We are fitting out handling cells in our own parts plants, where people now lift long totes and heavy castings by hand.
We need a pneumatic lift-and-rotate cell: an overhead, hand-guided tote gripper, and a floor-standing column manipulator with a clamp that rolls its load.

1. We need 12 cells a year. Both stations work at the same time.
2. The totes are straight-wall plastic, 1219 x 381 x 185 mm and 4.5 kg, with up to 60 kg inside. The opening is 1191 x 353 mm. Each end wall has a hand hole 110 x 38 mm, its top edge 139 mm above the base.
3. Totes go from the floor to shelves at 1.4 m, anywhere along 1.7 m, at 0.35 m/s. They turn 90° under power.
4. The castings weigh up to 120 kg and are 240 to 260 mm wide. Two opposite sides each have two lifting holes, 22 mm across, 35 mm deep and 120 mm apart.
5. The column reaches 2.5 m and swings through 300°. It carries the casting's roll axis from 0.7 to 1.8 m high at 0.15 m/s.
6. Castings roll 90° each way, a quarter turn within 5 s, with their centre up to 100 mm off the axis. They lock at steps of 30° or finer.
7. Air is 0.7 MPa at both stations. 24 V DC is available overhead only.
8. If air or power fails, no load may drop or be let go. Letting go takes two hands (ISO 13851 at the column) and is impossible with more than 20 kg hanging.
9. The column's base fits 1.7 x 1.7 m, on concrete that may be drilled. It moves on forks at 920 mm centres. The whole cell weighs at most 1.5 t. Overhead steel is at 3520 mm.
10. The site is indoors and dry. The cell is erected from bench-built units with hand tools and a forklift, then proof loaded to 125%.

---

## What the two jobs load

Masses of my own pieces are estimates until weighed.

- **Tote side:** 60 kg of goods, a 4.5 kg tote and a 69 kg gripper put 133.5 x 9.81 = 1310 N on the rope.
- **Column side:** the arm reaches 1400 + 170 + 1250 = 2820 mm to the tool's swivel, and the casting hangs 653 mm further out. With 120 kg at 3.47 m, the tool (105 kg) at 3.0 m, the outer arm (63 kg) at 2.2 m and the parallelogram (116 kg) at 0.8 m, the column bends under 9.4 kN m.
- **Arm crosswise:** the same load twists the lift arm with about 4.2 kN m.

## Choices that set the layout

| Question | Chosen | Alternative, and why it loses |
|---|---|---|
| Tote hoist | Air piston turning a rope drum on a ball screw, 360 mm casing | An upright cylinder with 1.4 m stroke is about 1.6 m long. Under a 3.4 m track, with 1.05 m from rope end to tote base, it lifts to only 0.75 m |
| Column lift | Parallelogram arm | A carriage needs over 1.1 m of straight rail on a welded column |
| Standing | Four M16 floor anchors | About 710 kg m tips against 570 kg m. Ballast for a factor of 1.5 adds (1.5 x 710 - 570) / 0.64 = 770 kg, which breaks the 1.5 t limit |
| Roll drive | Self-locking worm, 60:1 | A vane actuator lets an off-centre casting swing when air fails |

## A column that must not sag

The tube is 203 x 12 mm. Stress is 9.4 kN m / 325 cm³ = 29 MPa, so stiffness decides. Over 1.8 m the top tilts 0.0024 rad, which is 8 mm at the casting.

Two 32016 tapered bearings 219 mm apart carry the slew, with 9.4 / 0.219 = 43 kN on each. The elbow's 32012 pair is 117 mm apart and takes 36 kN each. Its hollow 60 mm kingpin sees 4.2 kN m / 20.8 cm³ = 202 MPa, hence 42CrMo4.

The link sits 180 mm above the arm and keeps the elbow upright. At 32° of lift the lever shrinks to 153 mm, and the outer arm's 4.7 kN m puts 31 kN into arm and link. The link's 40 x 40 x 4 tube takes that at 58 MPa. The arm is a 100 x 150 x 5 box, closed near each mouth by a plate so that twist can't skew it.

## Force on the main powered axes

| Axis | Needed | Available |
|---|---|---|
| Lift, level | 404 kg x 9.81 x 1.4 m = 5.5 kN m, all mass taken at the elbow | 21.1 kN x 0.95 x 0.375 m = 7.5 kN m |
| Lift, ±32° | 4.7 kN m | 6.3 kN m on a 315 mm lever |
| Roll | 120 x 9.81 x 0.1 = 118 N m | 5.6 x 60 x 0.45 = 150 N m |
| Hoist | 1310 N | 33.5 kN x 25 / (π x 160) x 0.95 = 1580 N |
| Tote turn | 13 kg m² to 30°/s in 0.5 s: 14 N m | 740 N x 34 mm = 25 N m |

Slew, elbow and swivel move by hand and park on spring-applied, air-released disc brakes. A 200 N push at the tool puts 200 x 2.82 / 0.105 = 5.4 kN on the slew's stop dog. The dog's lever doubles that on its buffer: 10.7 kN on less than 15 x 25 mm, as the dog is only 15 mm thick, is over 28 MPa. Whether urethane of 90 Shore A bears this is to be worked out; if not, the dog must be thicker and the buffer larger.

## Holding by shape, not by friction

Four 20 mm pins enter the casting's lifting holes. Two 63 mm cylinders close the jaws, and racks on one pinion keep them centred. Pads meet castings from 230 mm wide, and the open pins clear 270 mm. The 35 mm trunnion carries the casting 310 mm beyond its front bearing: 1177 N x 310 / 4209 mm³ = 87 MPa, before the cradle's own weight. A pin locks the roll every 15°.

The tote's hooks reach outward through the hand holes. Each pivot stands outboard of the wall that rests on the toe, so weight draws the hook shut. Springs close the hooks and air opens them.

## A rope that leaves at one place

The 250 mm piston pushes the drum along a fixed 40 x 25 ball screw. The rope groove has the same 25 mm lead, so the rope doesn't wander. The piston's 82 mm of travel gives 82 / 25 x π x 160 = 1649 mm of rope. The screw ties the air cover back against the nut's thrust, so the casing carries little of the 33.5 kN. A centrifugal brake grips the drum at 750 mm/s.

## Made twelve times a year

Twelve sets don't repay tooling, so plate, tube and bar do most of the work.

| Pieces | Material | Process, and what it asks |
|---|---|---|
| Base deck, skirts, fork pockets | S235 | Cut and sawn, then welded |
| Column, arms, tool, mast | S355 | Laser-cut plate and sawn tube, welded; bearing seats machined afterwards |
| Spindles, kingpin, arm and handle pins, trunnion | 42CrMo4 | Turned, seats ground |
| Steel spacers, pin caps, locators | 11SMnPb30 | Turned |
| Valve boxes, hook guards, aprons | DC01; S355MC for the aprons | Laser cut, and bent except for the flat guards; inside radius equals thickness |
| Balancer casing, covers, piston | 6061-T6 | Turned |
| Drum, rest pads, guides, button collars | Acetal | Turned or cut |
| Pendant and pod cases | PA12 | Printed; screw bosses in one piece with the walls |

Cylinders, bearings, seals, valves, worm gearbox, air motor, rails, ball screw, rope swivel and track are bought.

## Air logic and hoses

The column has no electricity, so its controls are air valves. A blocking valve on the lift cylinder opens only while up or down is held. Clamp and release each need a button on both pods, at least 288 mm apart between centres. The sleeved hoses run inside the arm, round the elbow and through the hollow pivots.

Overhead, hose and 24 V lead hang in one loop, 1 m below the track at mid travel. A coiled lead follows the rope and feeds the gripper through its swivel. Its slack turns could meet the mast's flange screws before full lift, so a 170 mm dish on the swivel catches them: 25 turns of 12 mm need 300 mm, and 400 mm stays free above the dish. A pressure valve at the column, to be replaced by one that feels the casting's weight, and a pressure switch overhead block release while a load hangs.

## Putting it together

1. Weld, machine the seats, paint.
2. Anchor the base 6 m from the track, through foot tabs outside the deck, and bolt on the column.
3. Fit the bench-built slew pivot, head, arm and link.
4. Screw the elbow and swivel discs down, ream their dowel holes through both pieces, and keep each pair together.
5. Hang the outer arm on its kingpin, fit the lift cylinder, then add post and tool.
6. Close the balancer, hang it on its trolley, bond the dish to the rope swivel, then add the gripper.
7. Run hoses, set throttles and interlocks, proof load.

The tapered bearings' cones slide on with 0.02 mm of play, so the upright pivots come apart without pulling them.

## Check against the brief

| Need | Verdict |
|---|---|
| 12 a year, both stations at once | Met with castings that end up to 0.9 m beyond the jaws: 1.53 m parts the machines |
| 60 kg in the tote | Hoist force met; toes 60 x 20 mm enter the 110 x 38 mm hand holes; frame and hooks to be proof loaded |
| Floor to 1.4 m | Missed at the high shelves: the rope gives 0 to 1.59 m, but at 1.4 m the grips stand about 1.8 m high, even with the handle right down. They must hang lower from the handlebar, by a drop to be worked out against the tote frame and against stooping at the floor, where the grips stand only about 0.9 m high with the handle right up. Full lift is to be tested, with the lead's slack turns on their dish |
| 1.7 m travel, 0.35 m/s, 90° turn | Travel and turn met: 1.9 m, 90°. The throttles allow 0.40 m/s, but full load leaves only 0.7 - 0.7 x 1310 / 1580 = 0.12 MPa to drive the air, so the hoist valve's flow is to be worked out |
| 120 kg casting, 240 to 260 mm wide | Force and width met; the pins, 120 mm apart, enter the 35 mm deep holes by 30 mm; link strength to be tested |
| 2.5 m reach, 300° | Met: 2.82 m, 334° |
| Roll axis 0.7 to 1.8 m, 0.15 m/s | Met: 0.61 to 2.09 m; 0.207 m/s at the ends |
| Roll ±90° in 5 s, 100 mm off centre, 30° steps | Met: 3.6 s, 127 mm, 15° |
| Air, and 24 V overhead only | Met: forces are taken at 0.7 MPa, and the column has air valves only |
| Nothing drops on failure | To be tested, each failure in turn |
| Two-hand release | Two buttons, one for each hand, at both stations; ISO 13851 at the column to be tested, as the hand and elbow of one arm may span the pods. Clamp and release buttons therefore sit 12 mm down in 25 mm collars, which an elbow tip of 15 mm radius enters by 15 - √(15² - 12.5²) = 7 mm |
| No release above 20 kg | Missed at the column: the pressure valve is set for 15 kg, which changes the lift pressure by only 0.02 MPa, about what the cylinder's 5% friction does. A spring-loaded air valve must feel the casting's weight at the tool instead; its place is to be worked out. Overhead, the switch's 0.35 MPa holds 0.35 x 47831 x 25 / (π x 160) = 833 N, which is 16 kg below the gripper, but just over 20 kg after lowering against 5% friction. It must be set lower once the gripper is weighed, then tested |
| Base 1.7 x 1.7 m, forks, overhead steel | Met: 1.38 x 1.49 m, pockets at 920 mm, track top at 3520 mm |
| 1.5 t | About 1.3 to 1.4 t estimated; to be weighed |
| Site erection | Joints met: bolts, screws and pins, with bonded anchors and dish. How the forklift holds the head, arms, tool and balancer is to be worked out, as they have no lifting points |
| Indoors, dry | Met: the steel we make is painted, plated, blackened or stainless, and only the brake discs stay bare |
| 125% proof load | To be tested |

Weak spots:

- The link's end cheeks are cut from 15 mm plate, as 8 mm may be near yield at rated load. Even if 8 mm stood at the full 355 MPa, 15 mm at 125% load sees 355 x 8 / 15 x 1.25 = 237 MPa. They are proof loaded first.
- If the rope goes slack, the gripper rests on its sheet aprons, whose narrow flange reaches 338 N x 151 mm / 272 mm³ = 188 MPa, and 1.3 times that, 244 MPa, at the end nearer the rope. They are bent from S355MC, which yields at 355 MPa, as DC01 may yield below 244 MPa. Operators should lower only to light contact until this is tested.
- The column stands 6 m from the track. At 4.1 m an outstretched tool would leave 0.61 m, or less with a long casting, while the gripper's outrigger swings 0.80 m and its lowered grips 0.98 m. So 4.1 - 0.61 + 0.98 = 4.47 m only just parts the machines, and 6 m adds 1.53 m: 0.6 m for the operator and 0.9 m for what a casting reaches beyond the jaws. Longer castings need the column further off still.

The model that follows doesn't have the weight-feeling valve or the lower grips yet. The cell can't be released until the weight sensing and the lower grips are both settled.

design.py (build123d, millimetres) builds the pieces and their assembly, and ends with product, the parts list, where each made piece names the folder of its shop programs. Its other words: bodies: what moves as one, the first standing still; joins: how the copies of a body hold; joints: a tree, each at 0 in the pose drawn; stops: copies that meet at the end of a range; loops: pins that close a linkage; couples: gears, screws, belts and cables; followers: pushed along until they touch; springs: their two ends; cables: drawn only; order: each copy with the way it comes from, and how far; show: about six seconds of the product at work; stands: false if it is held, hung or bolted down; mounted: what a wall, door or bench holds; carries: the load of its use; yearly: how many are made in a year; spec: the ratings, loads, sizes and flows of such a product; turn: leaves its place by turning; drives: what moves each axis; tools: tool points with their payload; unit: two parts of one bought reducer or screw; tolerances: datums, sizes and fits that matter, by piece. Part 1 of 5:

FILE: design.py
"""Pneumatic lift-rotate cell: a tote gripper on an air balancer, and a column manipulator with a rolling clamp."""

from collections import defaultdict
from math import asin, atan2, cos, degrees, hypot, pi, radians, sin

from build123d import *


# ---- Pose
COLUMN_AT, BASE_YAW = (1075, 6000), -7
SLEW, LIFT, ELBOW, SWIVEL, HANDLE = 137, -5, 81, 70, 39

# ---- Fits and screws
CLEAR = {3: 3.4, 4: 4.5, 5: 5.5, 6: 6.6, 8: 9, 10: 11, 12: 13.5, 16: 17.5, 20: 22}
PITCH = {4: 0.7, 5: 0.8, 6: 1, 8: 1.25, 10: 1.5, 12: 1.75, 16: 2, 20: 2.5, 24: 3}
PLAY, END_PLAY, WELD_GAP, PILOT_GAP, LEAD_IN = 0.05, 0.2, 0.2, 1, 0.5
SEAT_FIT, BALL_FIT = 0.04, 0.01  # interference: P7 for the cups of tapered rollers (half of it, N7, for spherical), M7 and k5 for balls
CONE_PLAY, RELIEF, RELIEF_RAMP = 0.02, 0.5, 2  # the cones slide on, g6 as in a wheel hub, and the spindle is relieved between them
FACING = 1  # cut off a seat after welding
TOOLING = 6.6  # holes that hold a plate while it is bored

# ---- Base and column
DECK, DECK_T, DECK_Z = 1380, 30, 175
SKIRT_H, SKIRT_T, SKIRT_IN = 40, 12, 2
POCKET, POCKET_X = (250, 100, 6), 460
LEVELLERS = [(x, y) for x in (-640, 640) for y in (-640, 640)]
FOOT, FOOT_T = 760, 20
ANCHOR_AT, ANCHOR_TAB = (0, 85), 12  # outside the deck, where drill and socket reach from above
FOOT_BOLTS = [(a * x, b * y) for a in (-1, 1) for b in (-1, 1) for x, y in ((335, 235), (235, 335))]
COLUMN_D, COLUMN_WALL, COLUMN_Z = 203, 12, 1980
BRACE_T, BRACE_H, BRACE_R = 12, 460, 425
FLANGE_D, FLANGE_T, FLANGE_PCD = 290, 25, 245

# ---- Upright pivots; bearings, seals and nuts are bore, outside, width
SLEW_BEARING, SLEW_SEAL, SLEW_NUT = (80, 125, 29), (100, 130, 12), (80, 105, 18)
SLEW_HUB_D, SLEW_SPIGOT, SLEW_UP, SLEW_DOWN = 178, 168, 160, 100
SLEW_FLANGE_PCD, SLEW_PILOT = 126, 60
SLEW_DISC, SLEW_DISC_PCD = 300, 154
PIVOT_BEARING, PIVOT_SEAL, PIVOT_NUT = (60, 95, 23), (75, 100, 10), (60, 80, 13)
HUB_D, HUB_L, HUB_FLANGE, HUB_PCD = 120, 150, (166, 14), 144
CAP_H, CAP_PCD = 30, 108
PIVOT_DISC, PIVOT_DISC_PCD = 220, 88
DISC_T, DISC_GAP, PAD_GAP = 10, 27, 1
CALIPER_BOLTS = [(25, -18), (25, 18)]
STOP_H, STOP_L, SHIM_T, FLOOR_T = 20, 20, 1.5, 20
HUB_SEAT, HUB_SEAT_D = FLOOR_T - FACING, HUB_FLANGE[0] + 2
SLEW_STOP, ELBOW_STOP, SWIVEL_STOP = (105, 167), (72, 150), (75, 170)  # radius, and the swing each way
BUFFER, BUFFER_LUG = (25, 20), (25, 20, 25)
DOG_L, DOG_W, DOG_TIP, DOG_T, SLEW_DOG_AT = 60, 26, 12, 15, 30

# ---- Head and parallelogram
HEAD_Z = COLUMN_Z + SLEW_UP + DISC_T + DISC_GAP
HEAD_W, HEAD_GAP, SIDE_T, BACK_T, HEAD_FLOOR_T = 140, 230, 16, 8, 25
ARM_Z, ARM_L, ARM_TUBE, ARM_SETBACK, LIFT_RANGE = 2400, 1400, (100, 150, 5), 70, 32
LINK_UP, LINK_TUBE, LINK_SETBACK = 180, (40, 40, 4), 60
CHEEK_T, LINK_CHEEK_T, ARM_HOSE_X = 10, 15, (280, 1130)
ARM_END_T, ARM_END_IN = 8, 7
CYLINDER_UP, TOWER = 375, (1060, 330)
LIFT_BORE, LIFT_ROD, LIFT_STROKE, LIFT_SHUT, LIFT_EYE, ROD_EYE = 200, 40, 400, 860, 90, 43  # its cushioned ends are the lift's stops
LIFT_CAP, TIE_ROD, LIFT_PORT = (220, 60), (16, 87.5), (26.4, 14, 1.814)  # ISO 15552; port G3/4: diameter, depth, pitch
ARM_BEARING, BOSS_D, BOSS_L, PIN_CAP = (30, 62, 25), 84, 210, (50, 8)
SPACER, PIN_SPACER, HOSE_HOLE, TUBE_WALL = (31, 38), (12.5, 20), 22, 2.5
BOX_Z, FILTER_Z = 2540, 2340

# ---- Knuckle, outer arm and drop post
ELBOW_X, KNUCKLE_Z, KNUCKLE_X = 170, -85, (20, 258)
OUTER_L, OUTER_TUBE, OUTER_SETBACK, OUTER_DOWN = 1250, (100, 100, 5), 66, 57
OUTER_NOSE, OUTER_MITRE, OUTER_HOSE_X = 40, 35, 180
SOCKET_D, SOCKET_BORE, SOCKET_L, KINGPIN_HEAD, KINGPIN_PCD = 100, 64, 144, 12, 82
POST_D, POST_WALL, POST_L = 89, 6, 611
POST_FLANGE, POST_PCD = (166, 16), 140

# ---- Column tool
TOOL_X, TOOL_W, TOOL_H, TOOL_SIDE_T = (-310, 325), 180, 210, 8
ROLL_X, ROLL_Z, WORM_DOWN, TRUNNION_D = 238, -95, 63, 35
GEAR_TOP, GEAR_W, GEAR_HUB_L, GEAR_PCD, GEAR_SPACER = 72, 104, 112, 95, (36, 45)
TORQUE_ARM, TORQUE_ARM_T, TORQUE_BUSH = 125, 12, (32, 20, 26)  # bush: seat, its length, length of its core
BULKHEAD_T, BULKHEAD_GAP, BULKHEAD_Y = 16, 142, (-60, 0, 60)
UCF_BOLTS = [(x, y) for x in (-46, 46) for y in (-46, 46)]  # UCF207 flange bearing
TRUNNION_Z, TRUNNION_FLANGE, TRUNNION_PCD, KEY = (-136, 132), (100, 14), 72, (10, 8, 80)  # DIN 6885 key
KEY_DEPTH, INDEX_D, INDEX_T, INDEX_R, LOCK_D, LOCK_BOLTS = 5, 200, 12, 85, 14, [(-32, 0), (32, 0)]
LOBE, ROLL_STOP, ROLL_STOP_X, ROLL_STOP_BOLTS = (76, 110), (20, 35, 69), 79, [(0, -8.5), (0, 8.5)]
LIMIT_W, LIMIT_Z, LIMIT_TRIP, LIMIT_STROKE, LIMIT_BOLTS = 16, 64, 1.5, 3, [(18, -12), (18, -26)]
FACE, JAW_T, JAW_X, JAW_STROKE = (400, 190), 15, 180, 50
RAIL_X, RAIL_Y, RAIL_BOLTS, CARRIAGE_X, CARRIAGE_H = 115, 66, (-60, 0, 60), 145, 30  # HGR20 profile rail
CARRIAGE_BOLTS = [(x, y) for x in (-25, 25) for y in (-16, 16)]
RAIL_SEAT = (RAIL_Y - 10, RAIL_Y + 12)  # the rail lies against the inner edge
CLAMP_X, CLAMP_Z, CLAMP_OUT, ROD_EXTENSION = 105, 52, 8 + JAW_STROKE, (CLEAR[10], 20)  # ISO 21287: WH is 8
CLAMP_BOLTS = [(x, y) for x in (-28.25, 28.25) for y in (-28.25, 28.25)]  # ISO 21287, bore 63
PINION_D, PINION_Z, RACK_D, RACK_L, RACK_OFF, RACK_BOX = 24, 78, 15, 210, 18, (56, 24, 108)
RACK_BOX_BOLTS = [(x, y) for x in (-18, 18) for y in (-18, 18)]
PADS, LOCATORS, LOCATOR = [(-60, 200), (60, 200)], [(-60, 242), (60, 242)], (20, 45)
LOOP_D, LOOP_L, LOOP_R, LOOP_AT = 25, 420, 75, (-120, -60)

# ---- Valve boxes
BOX, BOX_T = (210, 196, 110), 2
PILLARS = [(x, y) for x in (-80, 80) for y in (-70, 70)]
VALVE_X, VALVE_BOLTS = 38, [(0, -35), (0, 35)]
SIDE_VALVE_X, SIDE_VALVE_Y, SIDE_VALVE_BOLTS = -25, 68, [(-35, 0), (35, 0)]
GROMMETS = [(y, z) for z in (58, 28) for y in (-56, -28, 0, 28, 56)]  # those that stay empty let the exhaust out
TOOL_BOX_Z = -45

# ---- Track and air balancer
TRACK_L, TRACK_Z, TRAVEL, TROLLEY_L, TROLLEY_BOLTS = 2400, 3400, 950, 220, (-60, 60)
TRACK_BUFFER, TRACK_STOP_L, TRACK_STOP_BOLTS, TRACK_MID = (40, 40), 100, (25, 75), 30
TRACK_STOP = TRAVEL + TROLLEY_L / 2 + TRACK_BUFFER[1]
TRACK_BOLTS, SUPPLY_T, FEED_X, INLET_X = [(TRACK_STOP + x, TRACK_MID) for x in TRACK_STOP_BOLTS], 8, 1260, 1370
FESTOON_DROP = 1000  # of hose and lead under the track at mid travel; both still hang slack at the far buffer
BALANCER_Z, BORE, CASING_D, CASING_L, CASING_PCD = 3150, 250, 274, 360, 262
DRUM_BORE, ROPE_AT = 240, 22
COVER_T, COVER_SPIGOT, SCREW_SEAT, COVER_BOLTS = 16, 13, 9, [(-55, -45), (-55, 45), (-95, 0)]
DOWELS, GUIDE_BOLTS, GUIDE_T = [(-14.5, 0), (14.5, 0)], [(-16, 0), (16, 0)], 8
DOWEL_CLEAR = 6.2  # in the covers: their seats centre the ball screw, and its dowels only keep it from turning
AIR_PORT, HOIST_VALVE_BOLTS = (70, 0), [(70, -35), (70, 35)]
SCREW_D, LEAD, NUT_D, NUT_L, NUT_PCD = 40, 25, 63, 80, 78
DRUM_D, DRUM_Z, ROPE_D, THRUST = 160, (-115, 55), 5, (60, 85, 17)
WRAPS, FERRULE_AT, KEEPER_AT, ROPE_HOLE, ROPE_NOTCH = 4, (68, 0), (68, -10), 5.5, (62, 22)  # 2.5 turns stay on the drum at the lowest
BRAKE_D, BRAKE_W, BRAKE_RING, BRAKE_PCD, BRAKE_RING_PCD = 204, 14, (218, 112, 5), 120, 188  # ring: outside, length, flange
ROPE_WAY, GUIDE_D, GROOVE_W, FERRULE_D, DOWEL_D, AIR_PORT_D = 30, 20, 6, 10, 6, 9
PISTON_T, HANGER_T, PISTON_RANGE = 40, 8, (-45, 37)  # 744 of rope down; the pads land on a tote on the floor at 695
PISTON_Z = ROPE_AT + DRUM_Z[1] + THRUST[2] - 4
COIL_Z, COIL_R, COIL_PITCH, COIL_TURNS = 1745, 42, 50, 25
COIL_DISH, COIL_DISH_Z = (170, 3), 155  # on the shoulder of the rope swivel
COIL_WAY, COIL_PLUG_BOLTS = Vector(0, 2 * pi * COIL_R, COIL_PITCH), [(COIL_R - 12, 24), (COIL_R + 12, 24)]
BRACKET_Z = BALANCER_Z - CASING_D / 2 - 4

# ---- Mast and outrigger
MAST_GAP, MAST_T, MAST_X, MAST_Z, SHOULDER_Z = 140, 6, (-212, -66, 62), (1026, 1291), 1150
MAST_FLOOR_Z, PLATE_T = 1028, 12
NECK_H, NECK_FLANGE, NECK_PCD, BELL_H = 55, 96, 74, 150
SHELF_Z, JUNCTION_X, REGULATOR_X, TERMINAL_Z = 1256, -188, -122, 1222
TERMINAL_BOLTS, SHELF_BOLTS = [(-42, 0), (42, 0)], [(0, -22), (0, 22)]
TRUSS_Z, TRUSS_TIP, TRUSS_POST = (1048, 1152), 795, (502, 532)
WEIGHT, WEIGHT_BOLTS = (90, 20), (725, 775)
TURN_BEARING, TURN_NUT, TURN_SHUT, TURN_STROKE = (30, 62, 20), (30, 45, 9), 404, 75  # the cylinder's ends are the turn's stops
TURN_HUB, TURN_PCD, TURN_RANGE, CRANK_R, CRANK_Z, CRANK_FLAT, ANCHOR_X = (78, 102, 114), 96, 90, 53, 1060, 12.5, 440

# ---- Tote frame and hooks
FRAME_L, FRAME_Z, FRAME_GAP, FRAME_T, FRAME_STRIP = 1420, 1012, 90, 6, 955
BELLY_Z, BELLY_PCD = 930, 60
HOOK_AT, HOOK_LEVER, HOOK_TOE, HOOK_T, HOOK_GAP, HOOK_RANGE = (610, 940), 45, 112, 8, 44, 26
HOOK_ANCHOR_X, NOSE_AT, CLIP_X, JIG_X, CLIP_Y = 414, (684, 938), (275, 385), (450, 560), -24
HOOK_HUB_D, HOOK_SHUT, HOOK_STROKE = 24, HOOK_AT[0] - HOOK_ANCHOR_X, 20
GUARD_T, GUARD_BOLTS = 3, [(x, 966) for x in (330, 480, 630)]
APRON_X, APRON_L, APRON_Y, APRON_Z, APRON_T = 51, 422, (26, 100, 200), 890, 3
APRON_BOLTS, GAUGE_AT, MANIFOLD_AT = [(-170, 36), (170, 36)], (172, 953), (-80, 964)
REST_Y, REST_T, REST_BOLTS = 187, 10, (-150, 150)  # set down on the rim, the toes stand 6 clear of the hand holes' tops
PIN_D, BUSH, EYE_W, WASHER_T = 12, (16, 22, 2, 8), 16, 4  # bush: seat, flange, flange thickness, seat length
BUSH_FIT, BUSH_PLAY = 0.06, 0.08
TOTE, TOTE_Z, TOTE_RIM = (1219, 381, 185), 690, 14
HORN_GAP, HORN_LEAD, HORN_Z = 3, 25, (815, 860)  # horns and side guides enter the tote, centre it and keep its walls off the hooks
SIDE_GUIDE_X, SIDE_GUIDE_T, SIDE_GUIDE_BOLTS = (-190, 190), 20, (124, 158)

# ---- Handle
HANDLE_AT, HANDLE_UP, HANDLE_L, HANDLE_LINK = (-190, 1055), (30, 57), 580, (35, 20)
STRUT_AT, STRUT_SHUT, STRUT_STROKE = 150, 260, 60
HANDLE_PIN_D, HANDLE_BUSH, HANDLE_SPACER = 16, (20, 24, *BUSH[2:]), (16.5, 24)
BAR_AT, BAR_D, BAR_L, GRIP_Y, GRIP_SLANT = (-28, 28), 25, 500, 230, 33
BLOCK_T, BLOCK_X, BLOCK_TOP, GRIP_UP, GRIP_L, CASE_BOLTS = 20, (-25, 50), 58, 40, 125, (14, 38)
CLAMP_TAIL, CLAMP_SLIT, GRIP_D = 32, 2, 24
CASE_X, CASE_W, CASE_H, CASE_WALL, PENDANT_L, POD_L, LID_T = -8, 68, 44, 3, 230, 175, 3
BUTTONS, TURN_BUTTONS, STOP_X, CASE_FOOT = [(14, 0), (44, -16), (44, 16)], [(133, -16), (133, 16)], 82, 7
BOARD, BOARD_X, BOARD_Z = (90, 48, 1.6), 160, 9
BOARD_HOLES = [(x, y) for x in (-40, 40) for y in (-19, 19)]
PLUG_X, PLUG_PITCH = (-36, 25, 35), 2.5  # JST XH sockets for two groups of buttons and the supply
POD_H, POD_GLAND_Z, POD_PLUG_X, POD_PLUG_BOLTS = 60, 25, 112, [(0, -26.5), (0, 26.5)]
JAW_BUTTONS, POD_Y, POD_BAR = [(74, -16), (74, 16)], 160, (90, 8)  # 270 between the nearest buttons of the two pods, ISO 13851
BUTTON_COLLAR = (31, 25, 22, 2)  # outside, bore, height, floor
THUMB_BOLTS, HEAD_BOLTS = [(28, 26), (62, 26)], [(168, 32), (200, 32)]


def polar(r, angle):
    return r * cos(radians(angle)), r * sin(radians(angle))


def swung(xy, angle):
    return tuple(Vector(xy).rotate(Axis.Z, angle))[:2]


def bolt_circle(pcd, count, start=0, centre=(0, 0)):
    return shifted([polar(pcd / 2, start + 360 * k / count) for k in range(count)], *centre)


def shifted(points, dx, dy=0):
    return [(x + dx, y + dy) for x, y in points]


def both_ends(points):
    """Points of the right half, then their mirror images in reverse."""
    return [*points, *[(-x, *rest) for x, *rest in reversed(points)]]


def outline(*corners):
    """A sketch through corners (x, y) or (x, y, radius)."""
    with BuildSketch(mode=Mode.PRIVATE) as sketch:
        Polygon(*[corner[:2] for corner in corners], align=None)
        for x, y, *radius in corners:
            if radius:
                fillet(sketch.vertices().sort_by_distance((x, y, 0))[0], *radius)
    return sketch.sketch


def half_section(*corners, edge=LEAD_IN):
    """The sketch of a turned piece from (diameter, z), up the outside and down the inside; square edges get a lead-in."""
    points, broken = [Vector(d / 2, z) for d, z in corners], []
    for before, here, after in zip([points[-1], *points], points, [*points[1:], points[0]]):
        back, on = (before - here).normalized(), (after - here).normalized()
        broken += [here + back * edge, here + on * edge] if edge and here.X and on.cross(back).Z > 0.99 else [here]
    return Plane.XZ * outline(*[(p.X, p.Y) for p in broken])


def stepped(start, outside, inside=0, edge=LEAD_IN):
    """A half section from lists of (diameter, z where it ends), both rising from start; a plain bore is its diameter."""
    def corners(steps):
        return [(d, z) for (d, end), begin in zip(steps, [start, *[z for _, z in steps]]) for z in (begin, end)]
    bores = inside if isinstance(inside, list) else [(inside, outside[-1][1])]
    return half_section(*corners(outside), *reversed(corners(bores)), edge=edge)


def box_section(width, height, wall):
    with BuildSketch(mode=Mode.PRIVATE) as sketch:
        RectangleRounded(width, height, 2 * wall)
        RectangleRounded(width - 2 * wall, height - 2 * wall, wall, mode=Mode.SUBTRACT)
    return sketch.sketch


def rectangle(x0, x1, y0, y1, *radius):
    return outline(*[(x, y, *radius) for x, y in ((x0, y0), (x1, y0), (x1, y1), (x0, y1))])


def facing(point, direction):
    """A place whose z points along direction."""
    return Location(Plane(point, z_dir=direction))


def holes(d, points=((0, 0),)):
    """Through holes along z in the piece being built."""
    with Locations(*points):
        Cylinder(d / 2, 4000, mode=Mode.SUBTRACT)


def sink(d, depth, places):
    """Blind holes from each place against its z."""
    with Locations(*places):
        Cylinder(d / 2, depth, align=(Align.CENTER, Align.CENTER, Align.MAX), mode=Mode.SUBTRACT)


def boss(d, height, places=((0, 0, 0),)):
    with Locations(*places):
        Cylinder(d / 2, height, align=(Align.CENTER, Align.CENTER, Align.MIN))


def block(x0, x1, y0, y1, z0, z1, mode=Mode.ADD):
    with Locations((x0, y0, z0)):
        Box(x1 - x0, y1 - y0, z1 - z0, align=Align.MIN, mode=mode)


def level(points, z):
    """Places at height z that look up."""
    return [Pos(x, y, z) for x, y in points]


def under(points, z):
    """Places at height z that look down."""
    return [Pos(x, y, z) * FLIP for x, y in points]


FLIP, UPRIGHT, ALONG_X, CENTRE = Rot(180, 0, 0), Location(Plane.XZ), Location(Plane.YZ), [(0, 0)]
SLEW_DISC_BOLTS, PIVOT_DISC_BOLTS = bolt_circle(SLEW_DISC_PCD, 12, 15), bolt_circle(PIVOT_DISC_PCD, 8, 22.5)
HUB_BOLTS, POST_BOLTS, DISC_DOWELS = bolt_circle(HUB_PCD, 6, 30), bolt_circle(POST_PCD, 6, 30), bolt_circle(PIVOT_DISC_PCD, 2, 90)


# ---------------------------------------------------------------- Base and column

def make_deck():
    with BuildPart() as deck:
        extrude(rectangle(-DECK / 2, DECK / 2, -DECK / 2, DECK / 2, 5), DECK_T)
        holes(24, LEVELLERS)
        with Locations(Rot(0, 0, 45)):
            holes(20, FOOT_BOLTS)
    return deck.part


def make_skirt():
    with BuildPart() as skirt:
        extrude(rectangle(-SKIRT_T / 2, SKIRT_T / 2, -SKIRT_H / 2, SKIRT_H / 2), DECK - 2 * SKIRT_IN - SKIRT_T)
    return skirt.part


def make_fork_pocket():
    with BuildPart() as pocket:
        extrude(box_section(*POCKET), DECK - 2 * SKIRT_IN)
    return pocket.part


def make_foot_plate():
    with BuildPart() as plate:
        extrude(rectangle(-FOOT / 2, FOOT / 2, -FOOT / 2, FOOT / 2, 12), FOOT_T)
        holes(CLEAR[20], FOOT_BOLTS)
        holes(60)  # vent
    return plate.part


def make_column():
    with BuildPart() as column:
        boss(COLUMN_D, COLUMN_Z - FLANGE_T - DECK_Z - FOOT_T)
        holes(COLUMN_D - 2 * COLUMN_WALL)
    return column.part


def make_brace():
    with BuildPart() as brace:
        extrude(outline((255, 0), (BRACE_R, 0), (222, BRACE_H, 15), (COLUMN_D / 2, BRACE_H), (COLUMN_D / 2, 350)), BRACE_T)
    return brace.part


def make_column_flange():
    with BuildPart() as flange:
        boss(FLANGE_D, FLANGE_T)
        holes(SLEW_SPIGOT + PILOT_GAP)
        holes(16, bolt_circle(FLANGE_PCD, 8))
    return flange.part


# ---------------------------------------------------------------- Slewing head

def make_slew_hub():
    (_, seat, width), (_, seal, lip) = SLEW_BEARING, SLEW_SEAL
    with BuildPart() as hub:
        revolve(stepped(-SLEW_DOWN, [(SLEW_SPIGOT, FLANGE_T), (SLEW_HUB_D, SLEW_UP)],
                        [(seat - SEAT_FIT, width - SLEW_DOWN), (112, SLEW_UP - lip - width), (seat - SEAT_FIT, SLEW_UP - lip), (seal, SLEW_UP)], 1))
        sink(6, 14, level(SLEW_DISC_BOLTS, SLEW_UP))
    return hub.part


def make_slew_ring():
    with BuildPart() as ring:
        boss(FLANGE_D, FLANGE_T)
        holes(SLEW_SPIGOT + WELD_GAP)
        holes(CLEAR[16], bolt_circle(FLANGE_PCD, 8))
    return ring.part


SLEW_RELIEF = (SLEW_BEARING[0] - CONE_PLAY, SLEW_BEARING[2] - SLEW_DOWN + 3, SLEW_UP - SLEW_SEAL[2] - SLEW_BEARING[2] - 3)
PIVOT_RELIEF = (PIVOT_BEARING[0] - CONE_PLAY, PIVOT_SEAL[2] + PIVOT_BEARING[2] + 3, HUB_L - PIVOT_BEARING[2] - 3)


def relief(d, start, end):
    """Thins the spindle being built between its two seats."""
    revolve(half_section((d, start), (d + 2, start), (d + 2, end), (d, end), (d - 2 * RELIEF, end - RELIEF_RAMP), (d - 2 * RELIEF, start + RELIEF_RAMP), edge=0),
            mode=Mode.SUBTRACT)


def make_slew_spindle():
    top = HEAD_Z - COLUMN_Z
    with BuildPart() as spindle:  # M80 x 2 at its foot
        revolve(stepped(-SLEW_DOWN - 22, [(SLEW_NUT[0], 1 - SLEW_DOWN), (SLEW_NUT[0] - 3, 5 - SLEW_DOWN), (SLEW_BEARING[0] - CONE_PLAY, SLEW_UP - SLEW_SEAL[2]),
                                          (SLEW_SEAL[0], top - 20), (156, top), (SLEW_PILOT - 0.3, top + 6)], edge=1))
        relief(*SLEW_RELIEF)
        holes(12, bolt_circle(SLEW_FLANGE_PCD, 8, 22.5))
    return spindle.part


def make_slew_disc():
    with BuildPart() as disc:
        boss(SLEW_DISC, DISC_T)
        holes(SLEW_SEAL[1] - 10)
        holes(CLEAR[6], SLEW_DISC_BOLTS)
    return disc.part


def make_head_floor():
    half = HEAD_GAP / 2 + SIDE_T + 16
    with BuildPart() as floor:
        extrude(outline((-205, -45, 15), (-100, -half, 20), (225, -half, 25), (225, -70, 15), (165, -70, 15),
                        (165, 70, 15), (225, 70, 15), (225, half, 25), (-100, half, 20), (-205, 45, 15)), HEAD_FLOOR_T)  # the notch clears the lowered arm
        holes(SLEW_PILOT)
        holes(CLEAR[12], bolt_circle(SLEW_FLANGE_PCD, 8, 22.5))
        holes(CLEAR[8], [(-SLEW_DISC / 2 - x, y) for x, y in CALIPER_BOLTS])
        holes(10, [polar(SLEW_STOP[0] + DOG_L, SLEW_DOG_AT)])
    return floor.part


def make_head_side():
    foot, top = HEAD_Z + HEAD_FLOOR_T - ARM_Z, CYLINDER_UP + 50
    with BuildPart() as side:
        extrude(outline((-HEAD_W / 2, foot), (HEAD_W / 2, foot), (HEAD_W / 2, top, 60), (-HEAD_W / 2, top, 60)), SIDE_T)
        holes(ARM_BEARING[0], [(0, 0), (0, LINK_UP), (0, CYLINDER_UP)])
        holes(TOOLING, [(0, -90), (0, 90), (0, 280)])
    return side.part


BOX_HOLES = [*PILLARS, *[hole for side in (-1, 1) for hole in (*shifted(VALVE_BOLTS, side * VALVE_X), *shifted(SIDE_VALVE_BOLTS, SIDE_VALVE_X, side * SIDE_VALVE_Y))]]


def box_holes(x, z):
    """The tapped holes that an upright valve box and its valves take."""
    return [(x + across, z - down) for down, across in BOX_HOLES]


def make_head_back():
    half = HEAD_GAP / 2 + SIDE_T / 2
    with BuildPart() as back:
        extrude(rectangle(-half, half, HEAD_Z + HEAD_FLOOR_T - ARM_Z, 300), BACK_T)
        holes(6, box_holes(0, BOX_Z - ARM_Z))
        holes(6, [(y, FILTER_Z - ARM_Z) for _, y in VALVE_BOLTS])
    return back.part


def channel(width, depth, t):
    """The section of a sheet folded to a U, in x and z."""
    return Plane.XZ * outline(*both_ends([(width / 2, 0, 2 * t), (width / 2, depth), (width / 2 - t, depth), (width / 2 - t, t, t)]))


def make_box_tray():
    length, width, depth = BOX
    with BuildPart() as tray:
        extrude(channel(length, depth - 2 * BOX_T, BOX_T), width / 2, both=True)
        holes(CLEAR[6], BOX_HOLES)
        sink(HOSE_HOLE, length, [facing((length / 2, y, z), (1, 0, 0)) for y, z in GROMMETS])
    return tray.part


def make_box_cover():
    length, width, depth = BOX
    with BuildPart() as cover:
        extrude(channel(width + 2 * BOX_T + 1, depth - 1, BOX_T), length / 2, both=True)
        holes(CLEAR[6], [(y, x) for x, y in PILLARS])
        holes(40)
    return cover.part


# ---------------------------------------------------------------- Parallelogram

def make_arm_tube():
    with BuildPart() as tube:
        extrude(Plane.XY.offset(ARM_SETBACK) * box_section(*ARM_TUBE), ARM_L - 2 * ARM_SETBACK)
        sink(HOSE_HOLE, ARM_TUBE[2], [facing((0, side * ARM_TUBE[1] / 2, z), (0, side, 0)) for side, z in zip((-1, 1), ARM_HOSE_X)])
    return tube.part


def make_arm_end():
    width, height, wall = ARM_TUBE
    x, y = width / 2 - wall - WELD_GAP, height / 2 - wall - WELD_GAP
    with BuildPart() as end:  # keeps the tube's mouth square against the outer arm's twist
        extrude(rectangle(-x, x, -y, y, wall), ARM_END_T)
    return end.part


def make_arm_cheek():
    with BuildPart() as cheek:
        extrude(outline((-56, -56, 55), (210, -56, 20), (210, 56, 20), (-56, 56, 55)), CHEEK_T)
        holes(BOSS_D + WELD_GAP)
    return cheek.part


def make_tower():
    with BuildPart() as tower:
        extrude(outline((-150, 30, 10), (110, 30, 10), (45, TOWER[1] + 45, 40), (-40, TOWER[1] + 45, 40)), CHEEK_T)
        holes(ARM_BEARING[0], [(0, TOWER[1])])
        holes(TOOLING, [(0, 120), (0, 260)])
    return tower.part


def make_link_tube():
    with BuildPart() as tube:
        extrude(Plane.XY.offset(LINK_SETBACK) * box_section(*LINK_TUBE), ARM_L - 2 * LINK_SETBACK)
    return tube.part


def make_link_cheek():
    with BuildPart() as cheek:
        extrude(outline((-50, -50, 49), (30, -50, 50), (85, -12, 20), (170, -12, 5), (170, 12, 5), (85, 12, 20), (30, 50, 50), (-50, 50, 49)), LINK_CHEEK_T)
        holes(BOSS_D + WELD_GAP)
    return cheek.part


def make_pivot_boss():
    _, seat, width = ARM_BEARING
    with BuildPart() as sleeve:
        revolve(stepped(-BOSS_L / 2, [(BOSS_D, BOSS_L / 2)], [(seat - SEAT_FIT / 2, width - BOSS_L / 2), (55, BOSS_L / 2 - width), (seat - SEAT_FIT / 2, BOSS_L / 2)], 1))
    return sleeve.part


def tapped_pin(d, length, thread, depth):
    with BuildPart() as pin:
        revolve(stepped(-length / 2, [(d, length / 2)]))
        sink(thread, depth, [*level(CENTRE, length / 2), *under(CENTRE, -length / 2)])
    return pin.part


def sleeve(bore, d, length, edge=LEAD_IN):
    with BuildPart() as ring:
        revolve(stepped(0, [(d, length)], bore, edge))
    return ring.part


def make_arm_pin():
    return tapped_pin(ARM_BEARING[0] - PLAY, HEAD_GAP + 2 * SIDE_T, 12, 28)


def make_rod_pin():
    return tapped_pin(ARM_BEARING[0] - PLAY, ARM_TUBE[0] + 2 * CHEEK_T, 12, 28)


def make_inner_spacer():
    return sleeve(*SPACER, BOSS_L - 2 * ARM_BEARING[2])


def make_outer_spacer():
    return sleeve(*SPACER, (HEAD_GAP - BOSS_L) / 2 - END_PLAY)


def make_eye_spacer():
    return sleeve(*SPACER, (HEAD_GAP - LIFT_EYE) / 2 - END_PLAY)


def make_rod_spacer():
    return sleeve(*SPACER, (ARM_TUBE[0] - ROD_EYE) / 2 - END_PLAY)


def make_pin_cap():
    return sleeve(CLEAR[12], *PIN_CAP, 1)


# ---------------------------------------------------------------- Elbow, outer arm and drop post

def make_knuckle_side():
    with BuildPart() as side:
        extrude(outline((-55, -45, 30), (10, KNUCKLE_Z - 14, 30), (KNUCKLE_X[1], KNUCKLE_Z - 14), (KNUCKLE_X[1], 60),
                        (45, LINK_UP + 55, 50), (-55, LINK_UP + 55, 50)), SIDE_T)
        holes(ARM_BEARING[0], [(0, 0), (0, LINK_UP)])
        holes(TOOLING, [(0, 90), (ELBOW_X, 0)])
    return side.part


def pivot_seat():
    """The spot face and holes for a pivot hub and its caliper."""
    sink(HUB_SEAT_D, FACING, level(CENTRE, FLOOR_T))
    holes(HUB_D + PILOT_GAP)
    holes(10, HUB_BOLTS)
    holes(CLEAR[8], [(-PIVOT_DISC / 2 - x, y) for x, y in CALIPER_BOLTS])


def make_knuckle_floor():
    with BuildPart() as floor:
        extrude(rectangle(KNUCKLE_X[0] - ELBOW_X, KNUCKLE_X[1] - ELBOW_X, -HEAD_GAP / 2, HEAD_GAP / 2), FLOOR_T)
        pivot_seat()
    return floor.part


def make_knuckle_front():
    half = HEAD_GAP / 2 + SIDE_T / 2
    with BuildPart() as front:
        extrude(rectangle(-half, half, KNUCKLE_Z - 5, 52, 5), BACK_T)
    return front.part


def make_pivot_hub():
    (_, seat, width), (_, seal, lip), (flange, thick) = PIVOT_BEARING, PIVOT_SEAL, HUB_FLANGE
    with BuildPart() as hub:
        revolve(stepped(0, [(HUB_D, HUB_SEAT), (flange, HUB_SEAT + thick), (HUB_D, HUB_L)],
                        [(seal, lip), (seat - SEAT_FIT, lip + width), (86, HUB_L - width), (seat - SEAT_FIT, HUB_L)], 1))
        holes(CLEAR[10], HUB_BOLTS)
        sink(4, 13, level(bolt_circle(CAP_PCD, 3), HUB_L))
    return hub.part


def make_hub_cap():
    with BuildPart() as cap:
        revolve(stepped(0, [(HUB_D, 4), (98, CAP_H)], [(90, CAP_H - ARM_TUBE[2]), (HOSE_HOLE, CAP_H)], 1))
        holes(CLEAR[4], bolt_circle(CAP_PCD, 3))
    return cap.part


def make_pivot_disc():
    with BuildPart() as disc:
        boss(PIVOT_DISC, DISC_T)
        holes(PIVOT_SEAL[0] + PILOT_GAP / 2)
        holes(CLEAR[6], PIVOT_DISC_BOLTS)
        holes(DOWEL_D, DISC_DOWELS)
    return disc.part


def stop_block(r, swing, width):
    """Welded on a brake disc; at each end of the swing a flank lies flat on the dog or the buffers, which are width across."""
    flank = [swung((r + out * STOP_L / 2, width / 2), swing - 180) for out in (-1, 1)]
    with BuildPart() as stop:
        extrude(outline(*flank, *[(x, -y) for x, y in reversed(flank)]), STOP_H)
    return stop.part


def make_slew_stop():
    return stop_block(*SLEW_STOP, DOG_TIP)


def make_elbow_stop():
    return stop_block(*ELBOW_STOP, BUFFER_LUG[1] + 2 * BUFFER[1])


def make_swivel_stop():
    return stop_block(*SWIVEL_STOP, DOG_TIP)


def make_stop_dog():
    side = [(-DOG_L - STOP_L / 2, DOG_TIP / 2, 2), (2 - DOG_L + STOP_L / 2, DOG_TIP / 2, 3), (-DOG_L / 2 - 10, DOG_W / 2, 3), (DOG_W / 2, DOG_W / 2, 12)]
    with BuildPart() as dog:  # rocks between two buffers, where the swing leaves them no room in the stop's path
        extrude(outline(*[(x, -y, r) for x, y, r in side], *reversed(side)), DOG_T)
        holes(PIN_D)
    return dog.part


def make_buffer_lug():
    length, thick, height = BUFFER_LUG
    with BuildPart() as lug:
        extrude(rectangle(-length / 2, length / 2, -thick / 2, thick / 2), height)
        sink(6, thick, [facing((0, thick / 2, DISC_GAP / 2), (0, 1, 0))])
    return lug.part


def make_socket():
    shoulder = -DISC_GAP - DISC_T
    with BuildPart() as socket:
        revolve(stepped(shoulder - SOCKET_L, [(SOCKET_D, shoulder), (PIVOT_SEAL[0], PIVOT_SEAL[2])],
                        [(SOCKET_BORE + 4, shoulder - SOCKET_L + 8), (SOCKET_BORE, PIVOT_SEAL[2])], 1))
        sink(6, 16, level(PIVOT_DISC_BOLTS, shoulder))
        sink(DOWEL_D, 12, level(DISC_DOWELS, shoulder))
        sink(6, 16, under(bolt_circle(KINGPIN_PCD, 3), shoulder - SOCKET_L))
    return socket.part


PIVOT_JOURNAL = [(PIVOT_BEARING[0] - CONE_PLAY, HUB_L - 5), (PIVOT_NUT[0] - 3, HUB_L - 1), (PIVOT_NUT[0], HUB_L + 18)]  # seat, relief, M60 x 2


def make_kingpin():
    head = -DISC_GAP - DISC_T - SOCKET_L
    with BuildPart() as pin:  # hollow for the loom
        revolve(stepped(head - KINGPIN_HEAD, [(SOCKET_D, head), (SOCKET_BORE - WELD_GAP, PIVOT_SEAL[2] - 2), *PIVOT_JOURNAL], HOSE_HOLE))
        relief(*PIVOT_RELIEF)
        holes(CLEAR[6], bolt_circle(KINGPIN_PCD, 3))
    return pin.part


def make_outer_tube():
    height, wall = OUTER_TUBE[1:]
    with BuildPart() as tube:
        extrude(Plane.XY.offset(OUTER_SETBACK) * box_section(*OUTER_TUBE), OUTER_L + height)
        split(bisect_by=Plane((0, 0, OUTER_L + OUTER_NOSE), z_dir=(0, *polar(1, 90 - OUTER_MITRE))), keep=Keep.BOTTOM)
        sink(HOSE_HOLE, wall, [facing((0, -height / 2, z), (0, -1, 0)) for z in (OUTER_HOSE_X, OUTER_L)])
    return tube.part


def make_outer_cap():
    with BuildPart() as cap:
        extrude(rectangle(-48, 48, -58, 58, 9), 4)
    return cap.part


def make_socket_plate():
    with BuildPart() as plate:
        extrude(outline((-66, -66, 65), (45, -66, 60), (110, -34, 40), (155, -34, 10), (155, 34, 10), (110, 34, 40), (45, 66, 60), (-66, 66, 65)), CHEEK_T)
        holes(SOCKET_D + WELD_GAP)
    return plate.part


def post_ring(hole):
    with BuildPart() as ring:
        boss(*POST_FLANGE)
        holes(50)
        holes(hole, POST_BOLTS)
    return ring.part


def make_post_pad():
    return post_ring(10)


def make_post_flange():
    return post_ring(CLEAR[10])


def make_drop_post():
    with BuildPart() as post:
        boss(POST_D, POST_L)
        holes(POST_D - 2 * POST_WALL)
    return post.part


def make_swivel_spindle():
    shoulder, (flange, thick) = -DISC_GAP - DISC_T, POST_FLANGE
    with BuildPart() as spindle:  # hollow for the loom
        revolve(stepped(shoulder - thick - 5, [(49.7, shoulder - thick), (flange, shoulder), (PIVOT_SEAL[0], PIVOT_SEAL[2]), *PIVOT_JOURNAL], HOSE_HOLE, 1))
        relief(*PIVOT_RELIEF)
        holes(10, POST_BOLTS)
        holes(6, PIVOT_DISC_BOLTS)
        sink(DOWEL_D, 12, level(DISC_DOWELS, shoulder))
    return spindle.part


# ---------------------------------------------------------------- Column tool

BULKHEAD_BOLTS = [(ROLL_X + side * (BULKHEAD_GAP + BULKHEAD_T) / 2, y) for side in (-1, 1) for y in BULKHEAD_Y]
TOOL_POD_X, GEAR_BOLTS = TOOL_X[0] + 16, bolt_circle(GEAR_PCD, 4, 45)
ROLL_STOPS = both_ends([(ROLL_STOP_X, -LOBE[0] - ROLL_STOP[1] / 2)])
RACK_ENDS = [(RAIL_Y, PINION_Z - RACK_OFF), (-RAIL_Y, PINION_Z + RACK_OFF)]  # on the right and on the left jaw


def make_tool_top():
    with BuildPart() as top:
        extrude(rectangle(*TOOL_X, -TOOL_W / 2, TOOL_W / 2), FLOOR_T)
        pivot_seat()
        holes(CLEAR[8], BULKHEAD_BOLTS)
        holes(10, [(SWIVEL_STOP[0] + DOG_L, 0)])
    return top.part


def make_pod_bar():
    (width, thick), half = POD_BAR, POD_Y + CASE_W / 2
    with BuildPart() as bar:
        extrude(rectangle(CASE_X, CASE_X + width, -half, half, 7), thick)
        holes(5, [(x, y) for x in CASE_BOLTS for y in (-POD_Y, POD_Y)])
    return bar.part


def make_tool_side():
    rear, front = TOOL_X
    notch = ROLL_Z - WORM_DOWN + 48
    with BuildPart() as side:
        extrude(outline((rear, -90, 15), (-120, -TOOL_H, 30), (ROLL_X - 48, -TOOL_H, 5), (ROLL_X - 48, notch, 40), (ROLL_X + 48, notch, 40), (ROLL_X + 48, -TOOL_H, 5),
                        (front, -TOOL_H, 10), (front, 55, 15), (150, 55, 15), (110, -8, 15), (rear, -8, 5)), TOOL_SIDE_T)
        holes(6, box_holes(ROLL_X, TOOL_BOX_Z))
    return side.part


def make_loop_handle():
    half = TOOL_W / 2 + TOOL_SIDE_T + LOOP_D / 2
    with BuildPart() as loop:
        with BuildLine():
            FilletPolyline((0, -half), (-LOOP_L, -half), (-LOOP_L, half), (0, half), radius=LOOP_R)
        with BuildSketch(Plane((0, -half, 0), z_dir=(-1, 0, 0))):
            Circle(LOOP_D / 2)
            Circle(LOOP_D / 2 - TUBE_WALL, mode=Mode.SUBTRACT)
        sweep()
    return loop.part


def make_bulkhead():
    half, top = TOOL_W / 2 - 1, -FLOOR_T - ROLL_Z
    with BuildPart() as bulkhead:
        extrude(outline(*both_ends([(16, -TORQUE_ARM - 20, 12), (40, -TOOL_H - ROLL_Z, 12), (half, -TOOL_H - ROLL_Z, 3), (half, top - 10), (half - 10, top)])), BULKHEAD_T)
        holes(50)
        holes(12, UCF_BOLTS)
        holes(10, shifted(LOCK_BOLTS, 0, -INDEX_R))
        holes(CLEAR[8], [hole for at in ROLL_STOPS for hole in shifted(ROLL_STOP_BOLTS, *at)])
        holes(CLEAR[12], [(0, -TORQUE_ARM)])
        sink(8, 24, [facing((y, top, BULKHEAD_T / 2), (0, 1, 0)) for y in BULKHEAD_Y])
    return bulkhead.part


def make_torque_arm():
    with BuildPart() as arm:  # the gearbox rides on the trunnion, and is only kept from turning
        extrude(outline(*both_ends([(22, -TORQUE_ARM - 28, 22), (50, -45, 30), (50, 50, 16)])), TORQUE_ARM_T)
        holes(60)
        holes(CLEAR[8], GEAR_BOLTS)
        holes(TORQUE_BUSH[0], [(0, -TORQUE_ARM)])
    return arm.part


def make_gear_spacer():
    return sleeve(*GEAR_SPACER, (BULKHEAD_GAP - GEAR_HUB_L) / 2 + BULKHEAD_T + 2 - END_PLAY)


def make_roll_stop():
    thick, height, length = ROLL_STOP
    with BuildPart() as stop:
        extrude(rectangle(-thick / 2, thick / 2, -height / 2, height / 2), length)
        sink(8, 26, under(ROLL_STOP_BOLTS, 0))
        sink(4, thick, [facing((thick / 2, height / 2 + z, LIMIT_Z - y), (1, 0, 0)) for y, z in LIMIT_BOLTS])
    return stop.part


def make_trunnion():
    (start, end), (flange, thick), (width, _, length) = TRUNNION_Z, TRUNNION_FLANGE, KEY
    with BuildPart() as trunnion:
        revolve(stepped(start, [(TRUNNION_D, end), (flange, end + thick), (39.7, end + thick + INDEX_T + 8)], edge=1))
        holes(10, bolt_circle(TRUNNION_PCD, 4, 45))
        with BuildSketch(Plane.XZ.offset(-TRUNNION_D / 2)):
            SlotOverall(length, width, rotation=90)
        extrude(amount=KEY_DEPTH, mode=Mode.SUBTRACT)
    return trunnion.part


def make_index_plate():
    with BuildPart() as plate:  # a hole every 15 degrees, and a lobe whose flanks end the roll
        boss(INDEX_D, INDEX_T)
        extrude(outline(*both_ends([(LOBE[0], 0), (*LOBE, 5)])), INDEX_T)
        holes(40)
        holes(CLEAR[10], bolt_circle(TRUNNION_PCD, 4, 45))
        holes(LOCK_D + 0.6, bolt_circle(2 * INDEX_R, 24))
    return plate.part


def make_face_plate():
    with BuildPart() as plate:
        extrude(rectangle(-FACE[0] / 2, FACE[0] / 2, -FACE[1] / 2, FACE[1] / 2, 10), JAW_T)
        for side in (-1, 1):
            block(-FACE[0], FACE[0], *sorted(side * y for y in RAIL_SEAT), JAW_T - FACING, JAW_T, Mode.SUBTRACT)
        holes(40)
        holes(CLEAR[10], bolt_circle(TRUNNION_PCD, 4, 45))
        holes(5, both_ends([(RAIL_X + x, y) for x in RAIL_BOLTS for y in (-RAIL_Y, RAIL_Y)]))
        holes(6, shifted(RACK_BOX_BOLTS, 0, RAIL_Y))
        holes(TOOLING, both_ends([(CARRIAGE_X, 0)]))
    return plate.part


def make_clamp_bracket():
    with BuildPart() as bracket:
        extrude(outline(*both_ends([(39, 0), (39, CLAMP_Z + 40, 8), (11, CLAMP_Z + 40, 5), (11, CLAMP_Z - 12, 10)])), JAW_T)
        holes(CLEAR[8], shifted(CLAMP_BOLTS, 0, CLAMP_Z))
    return bracket.part


def make_jaw():
    with BuildPart() as jaw:
        extrude(outline(*both_ends([(88, CARRIAGE_H), (88, 255, 25), (32, 255, 25), (32, 130, 25)])), JAW_T)
        holes(CLEAR[10], [(0, CLAMP_Z)])
        holes(8, PADS)
        holes(CLEAR[8], [*LOCATORS, *RACK_ENDS])
    return jaw.part


def make_rod_extension():
    return sleeve(*ROD_EXTENSION, JAW_X - CLAMP_X - CLAMP_OUT)


def make_locator():
    d, length = LOCATOR
    with BuildPart() as pin:  # enters a lifting hole of the work, which is so held by shape
        revolve(half_section((0, 0), (d, 0), (d, length - 12), (d - 8, length), (0, length)))
        sink(8, 20, under(CENTRE, 0))
    return pin.part


def make_jaw_foot():
    with BuildPart() as foot:
        extrude(outline((-35, -22, 3), (JAW_X - CARRIAGE_X, -22), (JAW_X - CARRIAGE_X, 22), (-35, 22, 3)), JAW_T)
        holes(CLEAR[5], CARRIAGE_BOLTS)
    return foot.part


# ---------------------------------------------------------------- Air balancer

CASING_BOLTS = bolt_circle(CASING_PCD, 6, 30)
COIL_BOLTS = shifted(both_ends([((CASING_L + COVER_T) / 2, DRUM_D / 2)]), -ROPE_AT)
BRAKE_BOLTS, BRAKE_RING_BOLTS = bolt_circle(BRAKE_PCD, 4, 45), bolt_circle(BRAKE_RING_PCD, 6, 30)
FERRULE_SEAT = facing((*FERRULE_AT, -WRAPS * LEAD), (0, -1, 0))


def make_casing():
    with BuildPart() as casing:  # at full lift the piston lands on the bore's step, with the drum's screws 7 clear of the cover
        revolve(stepped(-CASING_L / 2, [(CASING_D, CASING_L / 2)], [(DRUM_BORE, PISTON_Z + PISTON_RANGE[0]), (BORE, CASING_L / 2)], 1))
        sink(5, 15, [*level(CASING_BOLTS, CASING_L / 2), *under(CASING_BOLTS, -CASING_L / 2)])
        sink(ROPE_WAY, CASING_D / 2, [facing((CASING_D / 2, -DRUM_D / 2, ROPE_AT), (1, 0, 0))])  # the rope's way out, which also vents the drum's side
    return casing.part


def end_cover(rim, recess=()):
    seat = SCREW_SEAT - COVER_SPIGOT
    with BuildPart() as cover:
        revolve(stepped(-COVER_SPIGOT, [*rim, (CASING_D, COVER_T)], [*recess, (SCREW_D + PLAY, seat), (CLEAR[16], COVER_T)]))
        holes(CLEAR[5], CASING_BOLTS)
        sink(10, 22, level(COVER_BOLTS, COVER_T))
        sink(5, 14, [facing((CASING_D / 2, 0, COVER_T / 2), (1, 0, 0))])
        sink(DOWEL_CLEAR, 12, under(DOWELS, seat))
    return cover.part


def make_drum_cover():
    with BuildPart() as cover:
        add(end_cover([(DRUM_BORE - 2 * PLAY, 0)]))
        sink(6, 20, under(BRAKE_RING_BOLTS, -COVER_SPIGOT))
    return cover.part


def make_air_cover():
    with BuildPart() as cover:
        add(end_cover([(BORE - 2 * PLAY, -9), (BORE - 4.8, -5), (BORE - 2 * PLAY, 0)],  # groove for a 3 mm O-ring
                      [(170, 1.5 - COVER_SPIGOT), (SCREW_D + 4, 5 - COVER_SPIGOT)]))  # lets air behind the bottomed piston; seat of a 2.5 mm O-ring
        holes(AIR_PORT_D, [AIR_PORT])
        sink(6, 20, level(HOIST_VALVE_BOLTS, COVER_T))
    return cover.part


def make_cover_washer():
    return sleeve(CLEAR[16], *PIN_CAP, 1)


def make_piston():
    land = BORE - 1
    with BuildPart() as piston:  # grooves for the guide band and the lip seal; seats for the thrust bearing and the rod seal
        revolve(stepped(0, [(land, 5), (BORE - 5, 15), (land, 23), (BORE - 16, 33), (land, PISTON_T)],
                        [(THRUST[1] + PLAY, 4), (SCREW_D + 1, PISTON_T - 7), (52, PISTON_T)]))
    return piston.part


def drum_blank():
    start, end = DRUM_Z
    with BuildPart() as blank:
        revolve(stepped(start, [(DRUM_D + 8, end), (THRUST[0] - 2 * PLAY, end + 5)], [(NUT_D, start + NUT_L - 12), (SCREW_D + 4, end + 5)]))
    return blank.part

def make_drum():
    start, root = DRUM_Z[0], (DRUM_D - ROPE_D) / 2
    with BuildPart() as groove:  # one turn, of the ball screw's lead
        with BuildLine():
            Helix(LEAD, LEAD, root)
        sweep(Plane.XZ * rectangle(root, root + 10, -GROOVE_W / 2, GROOVE_W / 2), is_frenet=True)
    with BuildPart() as drum:
        add(drum_blank())
        for turn in range(-WRAPS - 1, 3):
            add(Pos(0, 0, turn * LEAD) * groove.part, mode=Mode.SUBTRACT)
        sink(8, 30, under([*bolt_circle(NUT_PCD, 6), *BRAKE_BOLTS], start))
        sink(FERRULE_D, DRUM_D / 2, [FERRULE_SEAT * FLIP])  # the rope is threaded through a chord of the drum, and draws its ferrule against this shoulder
        sink(ROPE_HOLE, DRUM_D / 2, [FERRULE_SEAT])
        with BuildSketch(Plane.YZ.offset(ROPE_NOTCH[0])):  # a notch opens each end of the chord into the groove
            for side in (-1, 1):
                SlotCenterPoint((side * DRUM_D / 2, -WRAPS * LEAD), (side * ROPE_NOTCH[1], -WRAPS * LEAD), FERRULE_D + 2)
        extrude(amount=DRUM_D / 2, mode=Mode.SUBTRACT)
        sink(6, 12, under([KEEPER_AT], start))  # a set screw keeps the ferrule in while the rope is slack
    return drum.part


def make_hanger_plate():
    top = TRACK_Z - BALANCER_Z - 25
    with BuildPart() as plate:
        extrude(outline((-top, -DRUM_D / 2 - 35, 15), (-120, -DRUM_D / 2 - 35, 30), (-32, -68, 15), (-32, 68, 15), (-80, 68, 20), (-top, -DRUM_D / 2 + 35, 15)), HANGER_T)
        holes(CLEAR[10], COVER_BOLTS)
        holes(12, CASING_BOLTS[3:4])
    return plate.part


def make_coil_bracket():
    end, back = CASING_L / 2 + COVER_T + 4, DRUM_D / 2
    with BuildPart() as bracket:
        extrude(Pos(-ROPE_AT, 0) * outline(*both_ends([(95, -55, 20), (115, back - 14, 20), (end, back - 14, 6), (end, back + 14, 6)])), 4)
        holes(GUIDE_D)
        holes(4, GUIDE_BOLTS)
        holes(CLEAR[5], COIL_BOLTS)
        holes(CLEAR[5], COIL_PLUG_BOLTS)
    return bracket.part


def make_rope_guide():
    with BuildPart() as guide:
        revolve(stepped(-GUIDE_T, [(44, 0), (GUIDE_D - 0.4, 4)], ROPE_D + 3))
        holes(CLEAR[4], GUIDE_BOLTS)
    return guide.part


def make_supply_plate():
    with BuildPart() as plate:
        extrude(rectangle(TRACK_STOP, INLET_X + 50, -5, 65, 8), SUPPLY_T)
        holes(CLEAR[12], TRACK_BOLTS)
        holes(6, [(x + along, TRACK_MID) for x in (FEED_X, INLET_X) for _, along in VALVE_BOLTS])
    return plate.part


def make_coil_dish():
    with BuildPart() as dish:  # catches the lead's slack turns; its slot lets it slide in past the swivel's neck and pipe
        boss(*COIL_DISH)
        holes(23)
        block(0, COIL_DISH[0], -11.5, 11.5, -1, COIL_DISH[1] + 1, Mode.SUBTRACT)
    return dish.part


def make_hanger_spine():
    half = CASING_L / 2 + COVER_T
    with BuildPart() as spine:
        extrude(rectangle(-half - ROPE_AT, half - ROPE_AT, -95, -35), HANGER_T)
        holes(CLEAR[16], [(x, -65) for x in TROLLEY_BOLTS])
    return spine.part


# ---------------------------------------------------------------- Mast and outrigger

HANDLE_PIVOTS = [(0, 0), HANDLE_UP]


def make_mast_side():
    (front, tower, back), (foot, top) = MAST_X, MAST_Z
    with BuildPart() as side:
        extrude(outline((front, foot, 12), (back, foot, 5), (back, top), (tower, top), (-95, SHOULDER_Z, 12), (front, SHOULDER_Z, 15)), MAST_T)
        holes(CLEAR[8], shifted(HANDLE_PIVOTS, *HANDLE_AT))
    return side.part


def make_mast_floor():
    with BuildPart() as floor:
        extrude(rectangle(-150, MAST_X[2], -MAST_GAP / 2, MAST_GAP / 2), PLATE_T)
        holes(TURN_HUB[0] + PILOT_GAP / 2)
        holes(CLEAR[6], bolt_circle(TURN_PCD, 6))
    return floor.part


def make_mast_back():
    with BuildPart() as back:
        extrude(rectangle(-MAST_GAP / 2, MAST_GAP / 2, TRUSS_Z[1] + 8 - TERMINAL_Z, MAST_Z[1] - TERMINAL_Z), MAST_T)
        holes(CLEAR[5], TERMINAL_BOLTS)
    return back.part


def make_mast_top():
    half = MAST_GAP / 2 + MAST_T / 2
    with BuildPart() as top:
        extrude(rectangle(MAST_X[1] + 3, MAST_X[2] - 3, -half, half, 4), PLATE_T)
        holes(20)
    return top.part


def make_neck():
    with BuildPart() as neck:
        revolve(half_section((20, 0), (84, 0), (84, 12), (52, 42), (52, NECK_H), (20, NECK_H)))
    return neck.part


def make_neck_flange():
    with BuildPart() as flange:
        boss(NECK_FLANGE, PLATE_T)
        holes(20)
        holes(8, bolt_circle(NECK_PCD, 4, 45))
    return flange.part


def make_bell():
    with BuildPart() as bell:
        revolve(half_section((0, -5), (19.7, -5), (19.7, 0), (NECK_FLANGE, 0), (NECK_FLANGE, 14), (56, 14), (56, 70), (36, 105), (36, BELL_H), (0, BELL_H)))
        holes(CLEAR[8], bolt_circle(NECK_PCD, 4, 45))
        sink(16, 44, level(CENTRE, BELL_H))
        sink(6, 18, [facing((18, 0, BELL_H - 14), (1, 0, 0))])
    return bell.part


def make_shelf():
    with BuildPart() as shelf:
        extrude(outline((-218, -32, 8), (-110, -32, 20), (-70, -MAST_GAP / 2), (-40, -MAST_GAP / 2), (-40, MAST_GAP / 2), (-70, MAST_GAP / 2), (-110, 32, 20), (-218, 32, 8)), 4)
        holes(CLEAR[5], [*shifted(SHELF_BOLTS, JUNCTION_X), *shifted(SHELF_BOLTS, REGULATOR_X)])
    return shelf.part


def make_truss():
    (foot, top), (post, knee), root = TRUSS_Z, TRUSS_POST, MAST_X[2]
    sill, head = foot + 16, top - 15
    with BuildPart() as truss:
        extrude(outline((root - 25, foot), (TRUSS_TIP, foot, 3), (TRUSS_TIP, foot + WEIGHT[1], 3), (700, foot + WEIGHT[1], 20), (knee + 4, top, 12), (root - 25, top)), MAST_T)
        for window in (outline((root + 4, sill, 3), (330, sill, 2), (root + 4, head - 22, 3)),
                       outline((110, head, 1.5), (450, sill, 3), (post, sill, 3), (post, head, 3)),
                       outline((knee, sill, 3), (668, sill, 2), (knee, head - 4, 3))):
            extrude(window, MAST_T, mode=Mode.SUBTRACT)
        holes(CLEAR[6], [(x, foot + WEIGHT[1] / 2) for x in WEIGHT_BOLTS])
    return truss.part


def make_anchor_plate():
    half = MAST_GAP / 2 - MAST_T
    with BuildPart() as plate:
        extrude(rectangle(-16, 70, -half, half), PLATE_T)
        holes(10)
    return plate.part


def make_trim_weight():
    half = MAST_GAP / 2 - MAST_T
    with BuildPart() as weight:  # balances the handle
        extrude(rectangle(TRUSS_TIP - WEIGHT[0], TRUSS_TIP, -half, half), WEIGHT[1])
        sink(6, 18, [facing((x, side * half, WEIGHT[1] / 2), (0, side, 0)) for x in WEIGHT_BOLTS for side in (-1, 1)])
    return weight.part


def make_turn_hub():
    (d, length, flange), (_, seat, width) = TURN_HUB, TURN_BEARING
    with BuildPart() as hub:
        revolve(stepped(-length, [(d, -10), (flange, 0)], [(seat - BALL_FIT, width - length), (55, -width), (seat - BALL_FIT, 0)], 1))
        holes(6, bolt_circle(TURN_PCD, 6))
    return hub.part


TURN_TOP = MAST_FLOOR_Z + PLATE_T + 10


def make_turn_spindle():
    crank = CRANK_Z - BELLY_Z
    with BuildPart() as spindle:  # hollow for the hooks' air, M30 x 1.5 and a flat for the crank at its top
        revolve(stepped(-10, [(80, 0), (38, TURN_TOP - TURN_HUB[1] - BELLY_Z), (TURN_BEARING[0] + BALL_FIT, crank - 6),
                              (TURN_NUT[0] - 2, crank - 3), (TURN_NUT[0], crank + 24)], 12))
        holes(CLEAR[8], bolt_circle(BELLY_PCD, 4, 45))
        block(CRANK_FLAT, 20, -20, 20, crank, crank + 24, Mode.SUBTRACT)
    return spindle.part


def make_turn_spacer():
    return sleeve(*SPACER, TURN_HUB[1] - 2 * TURN_BEARING[2])
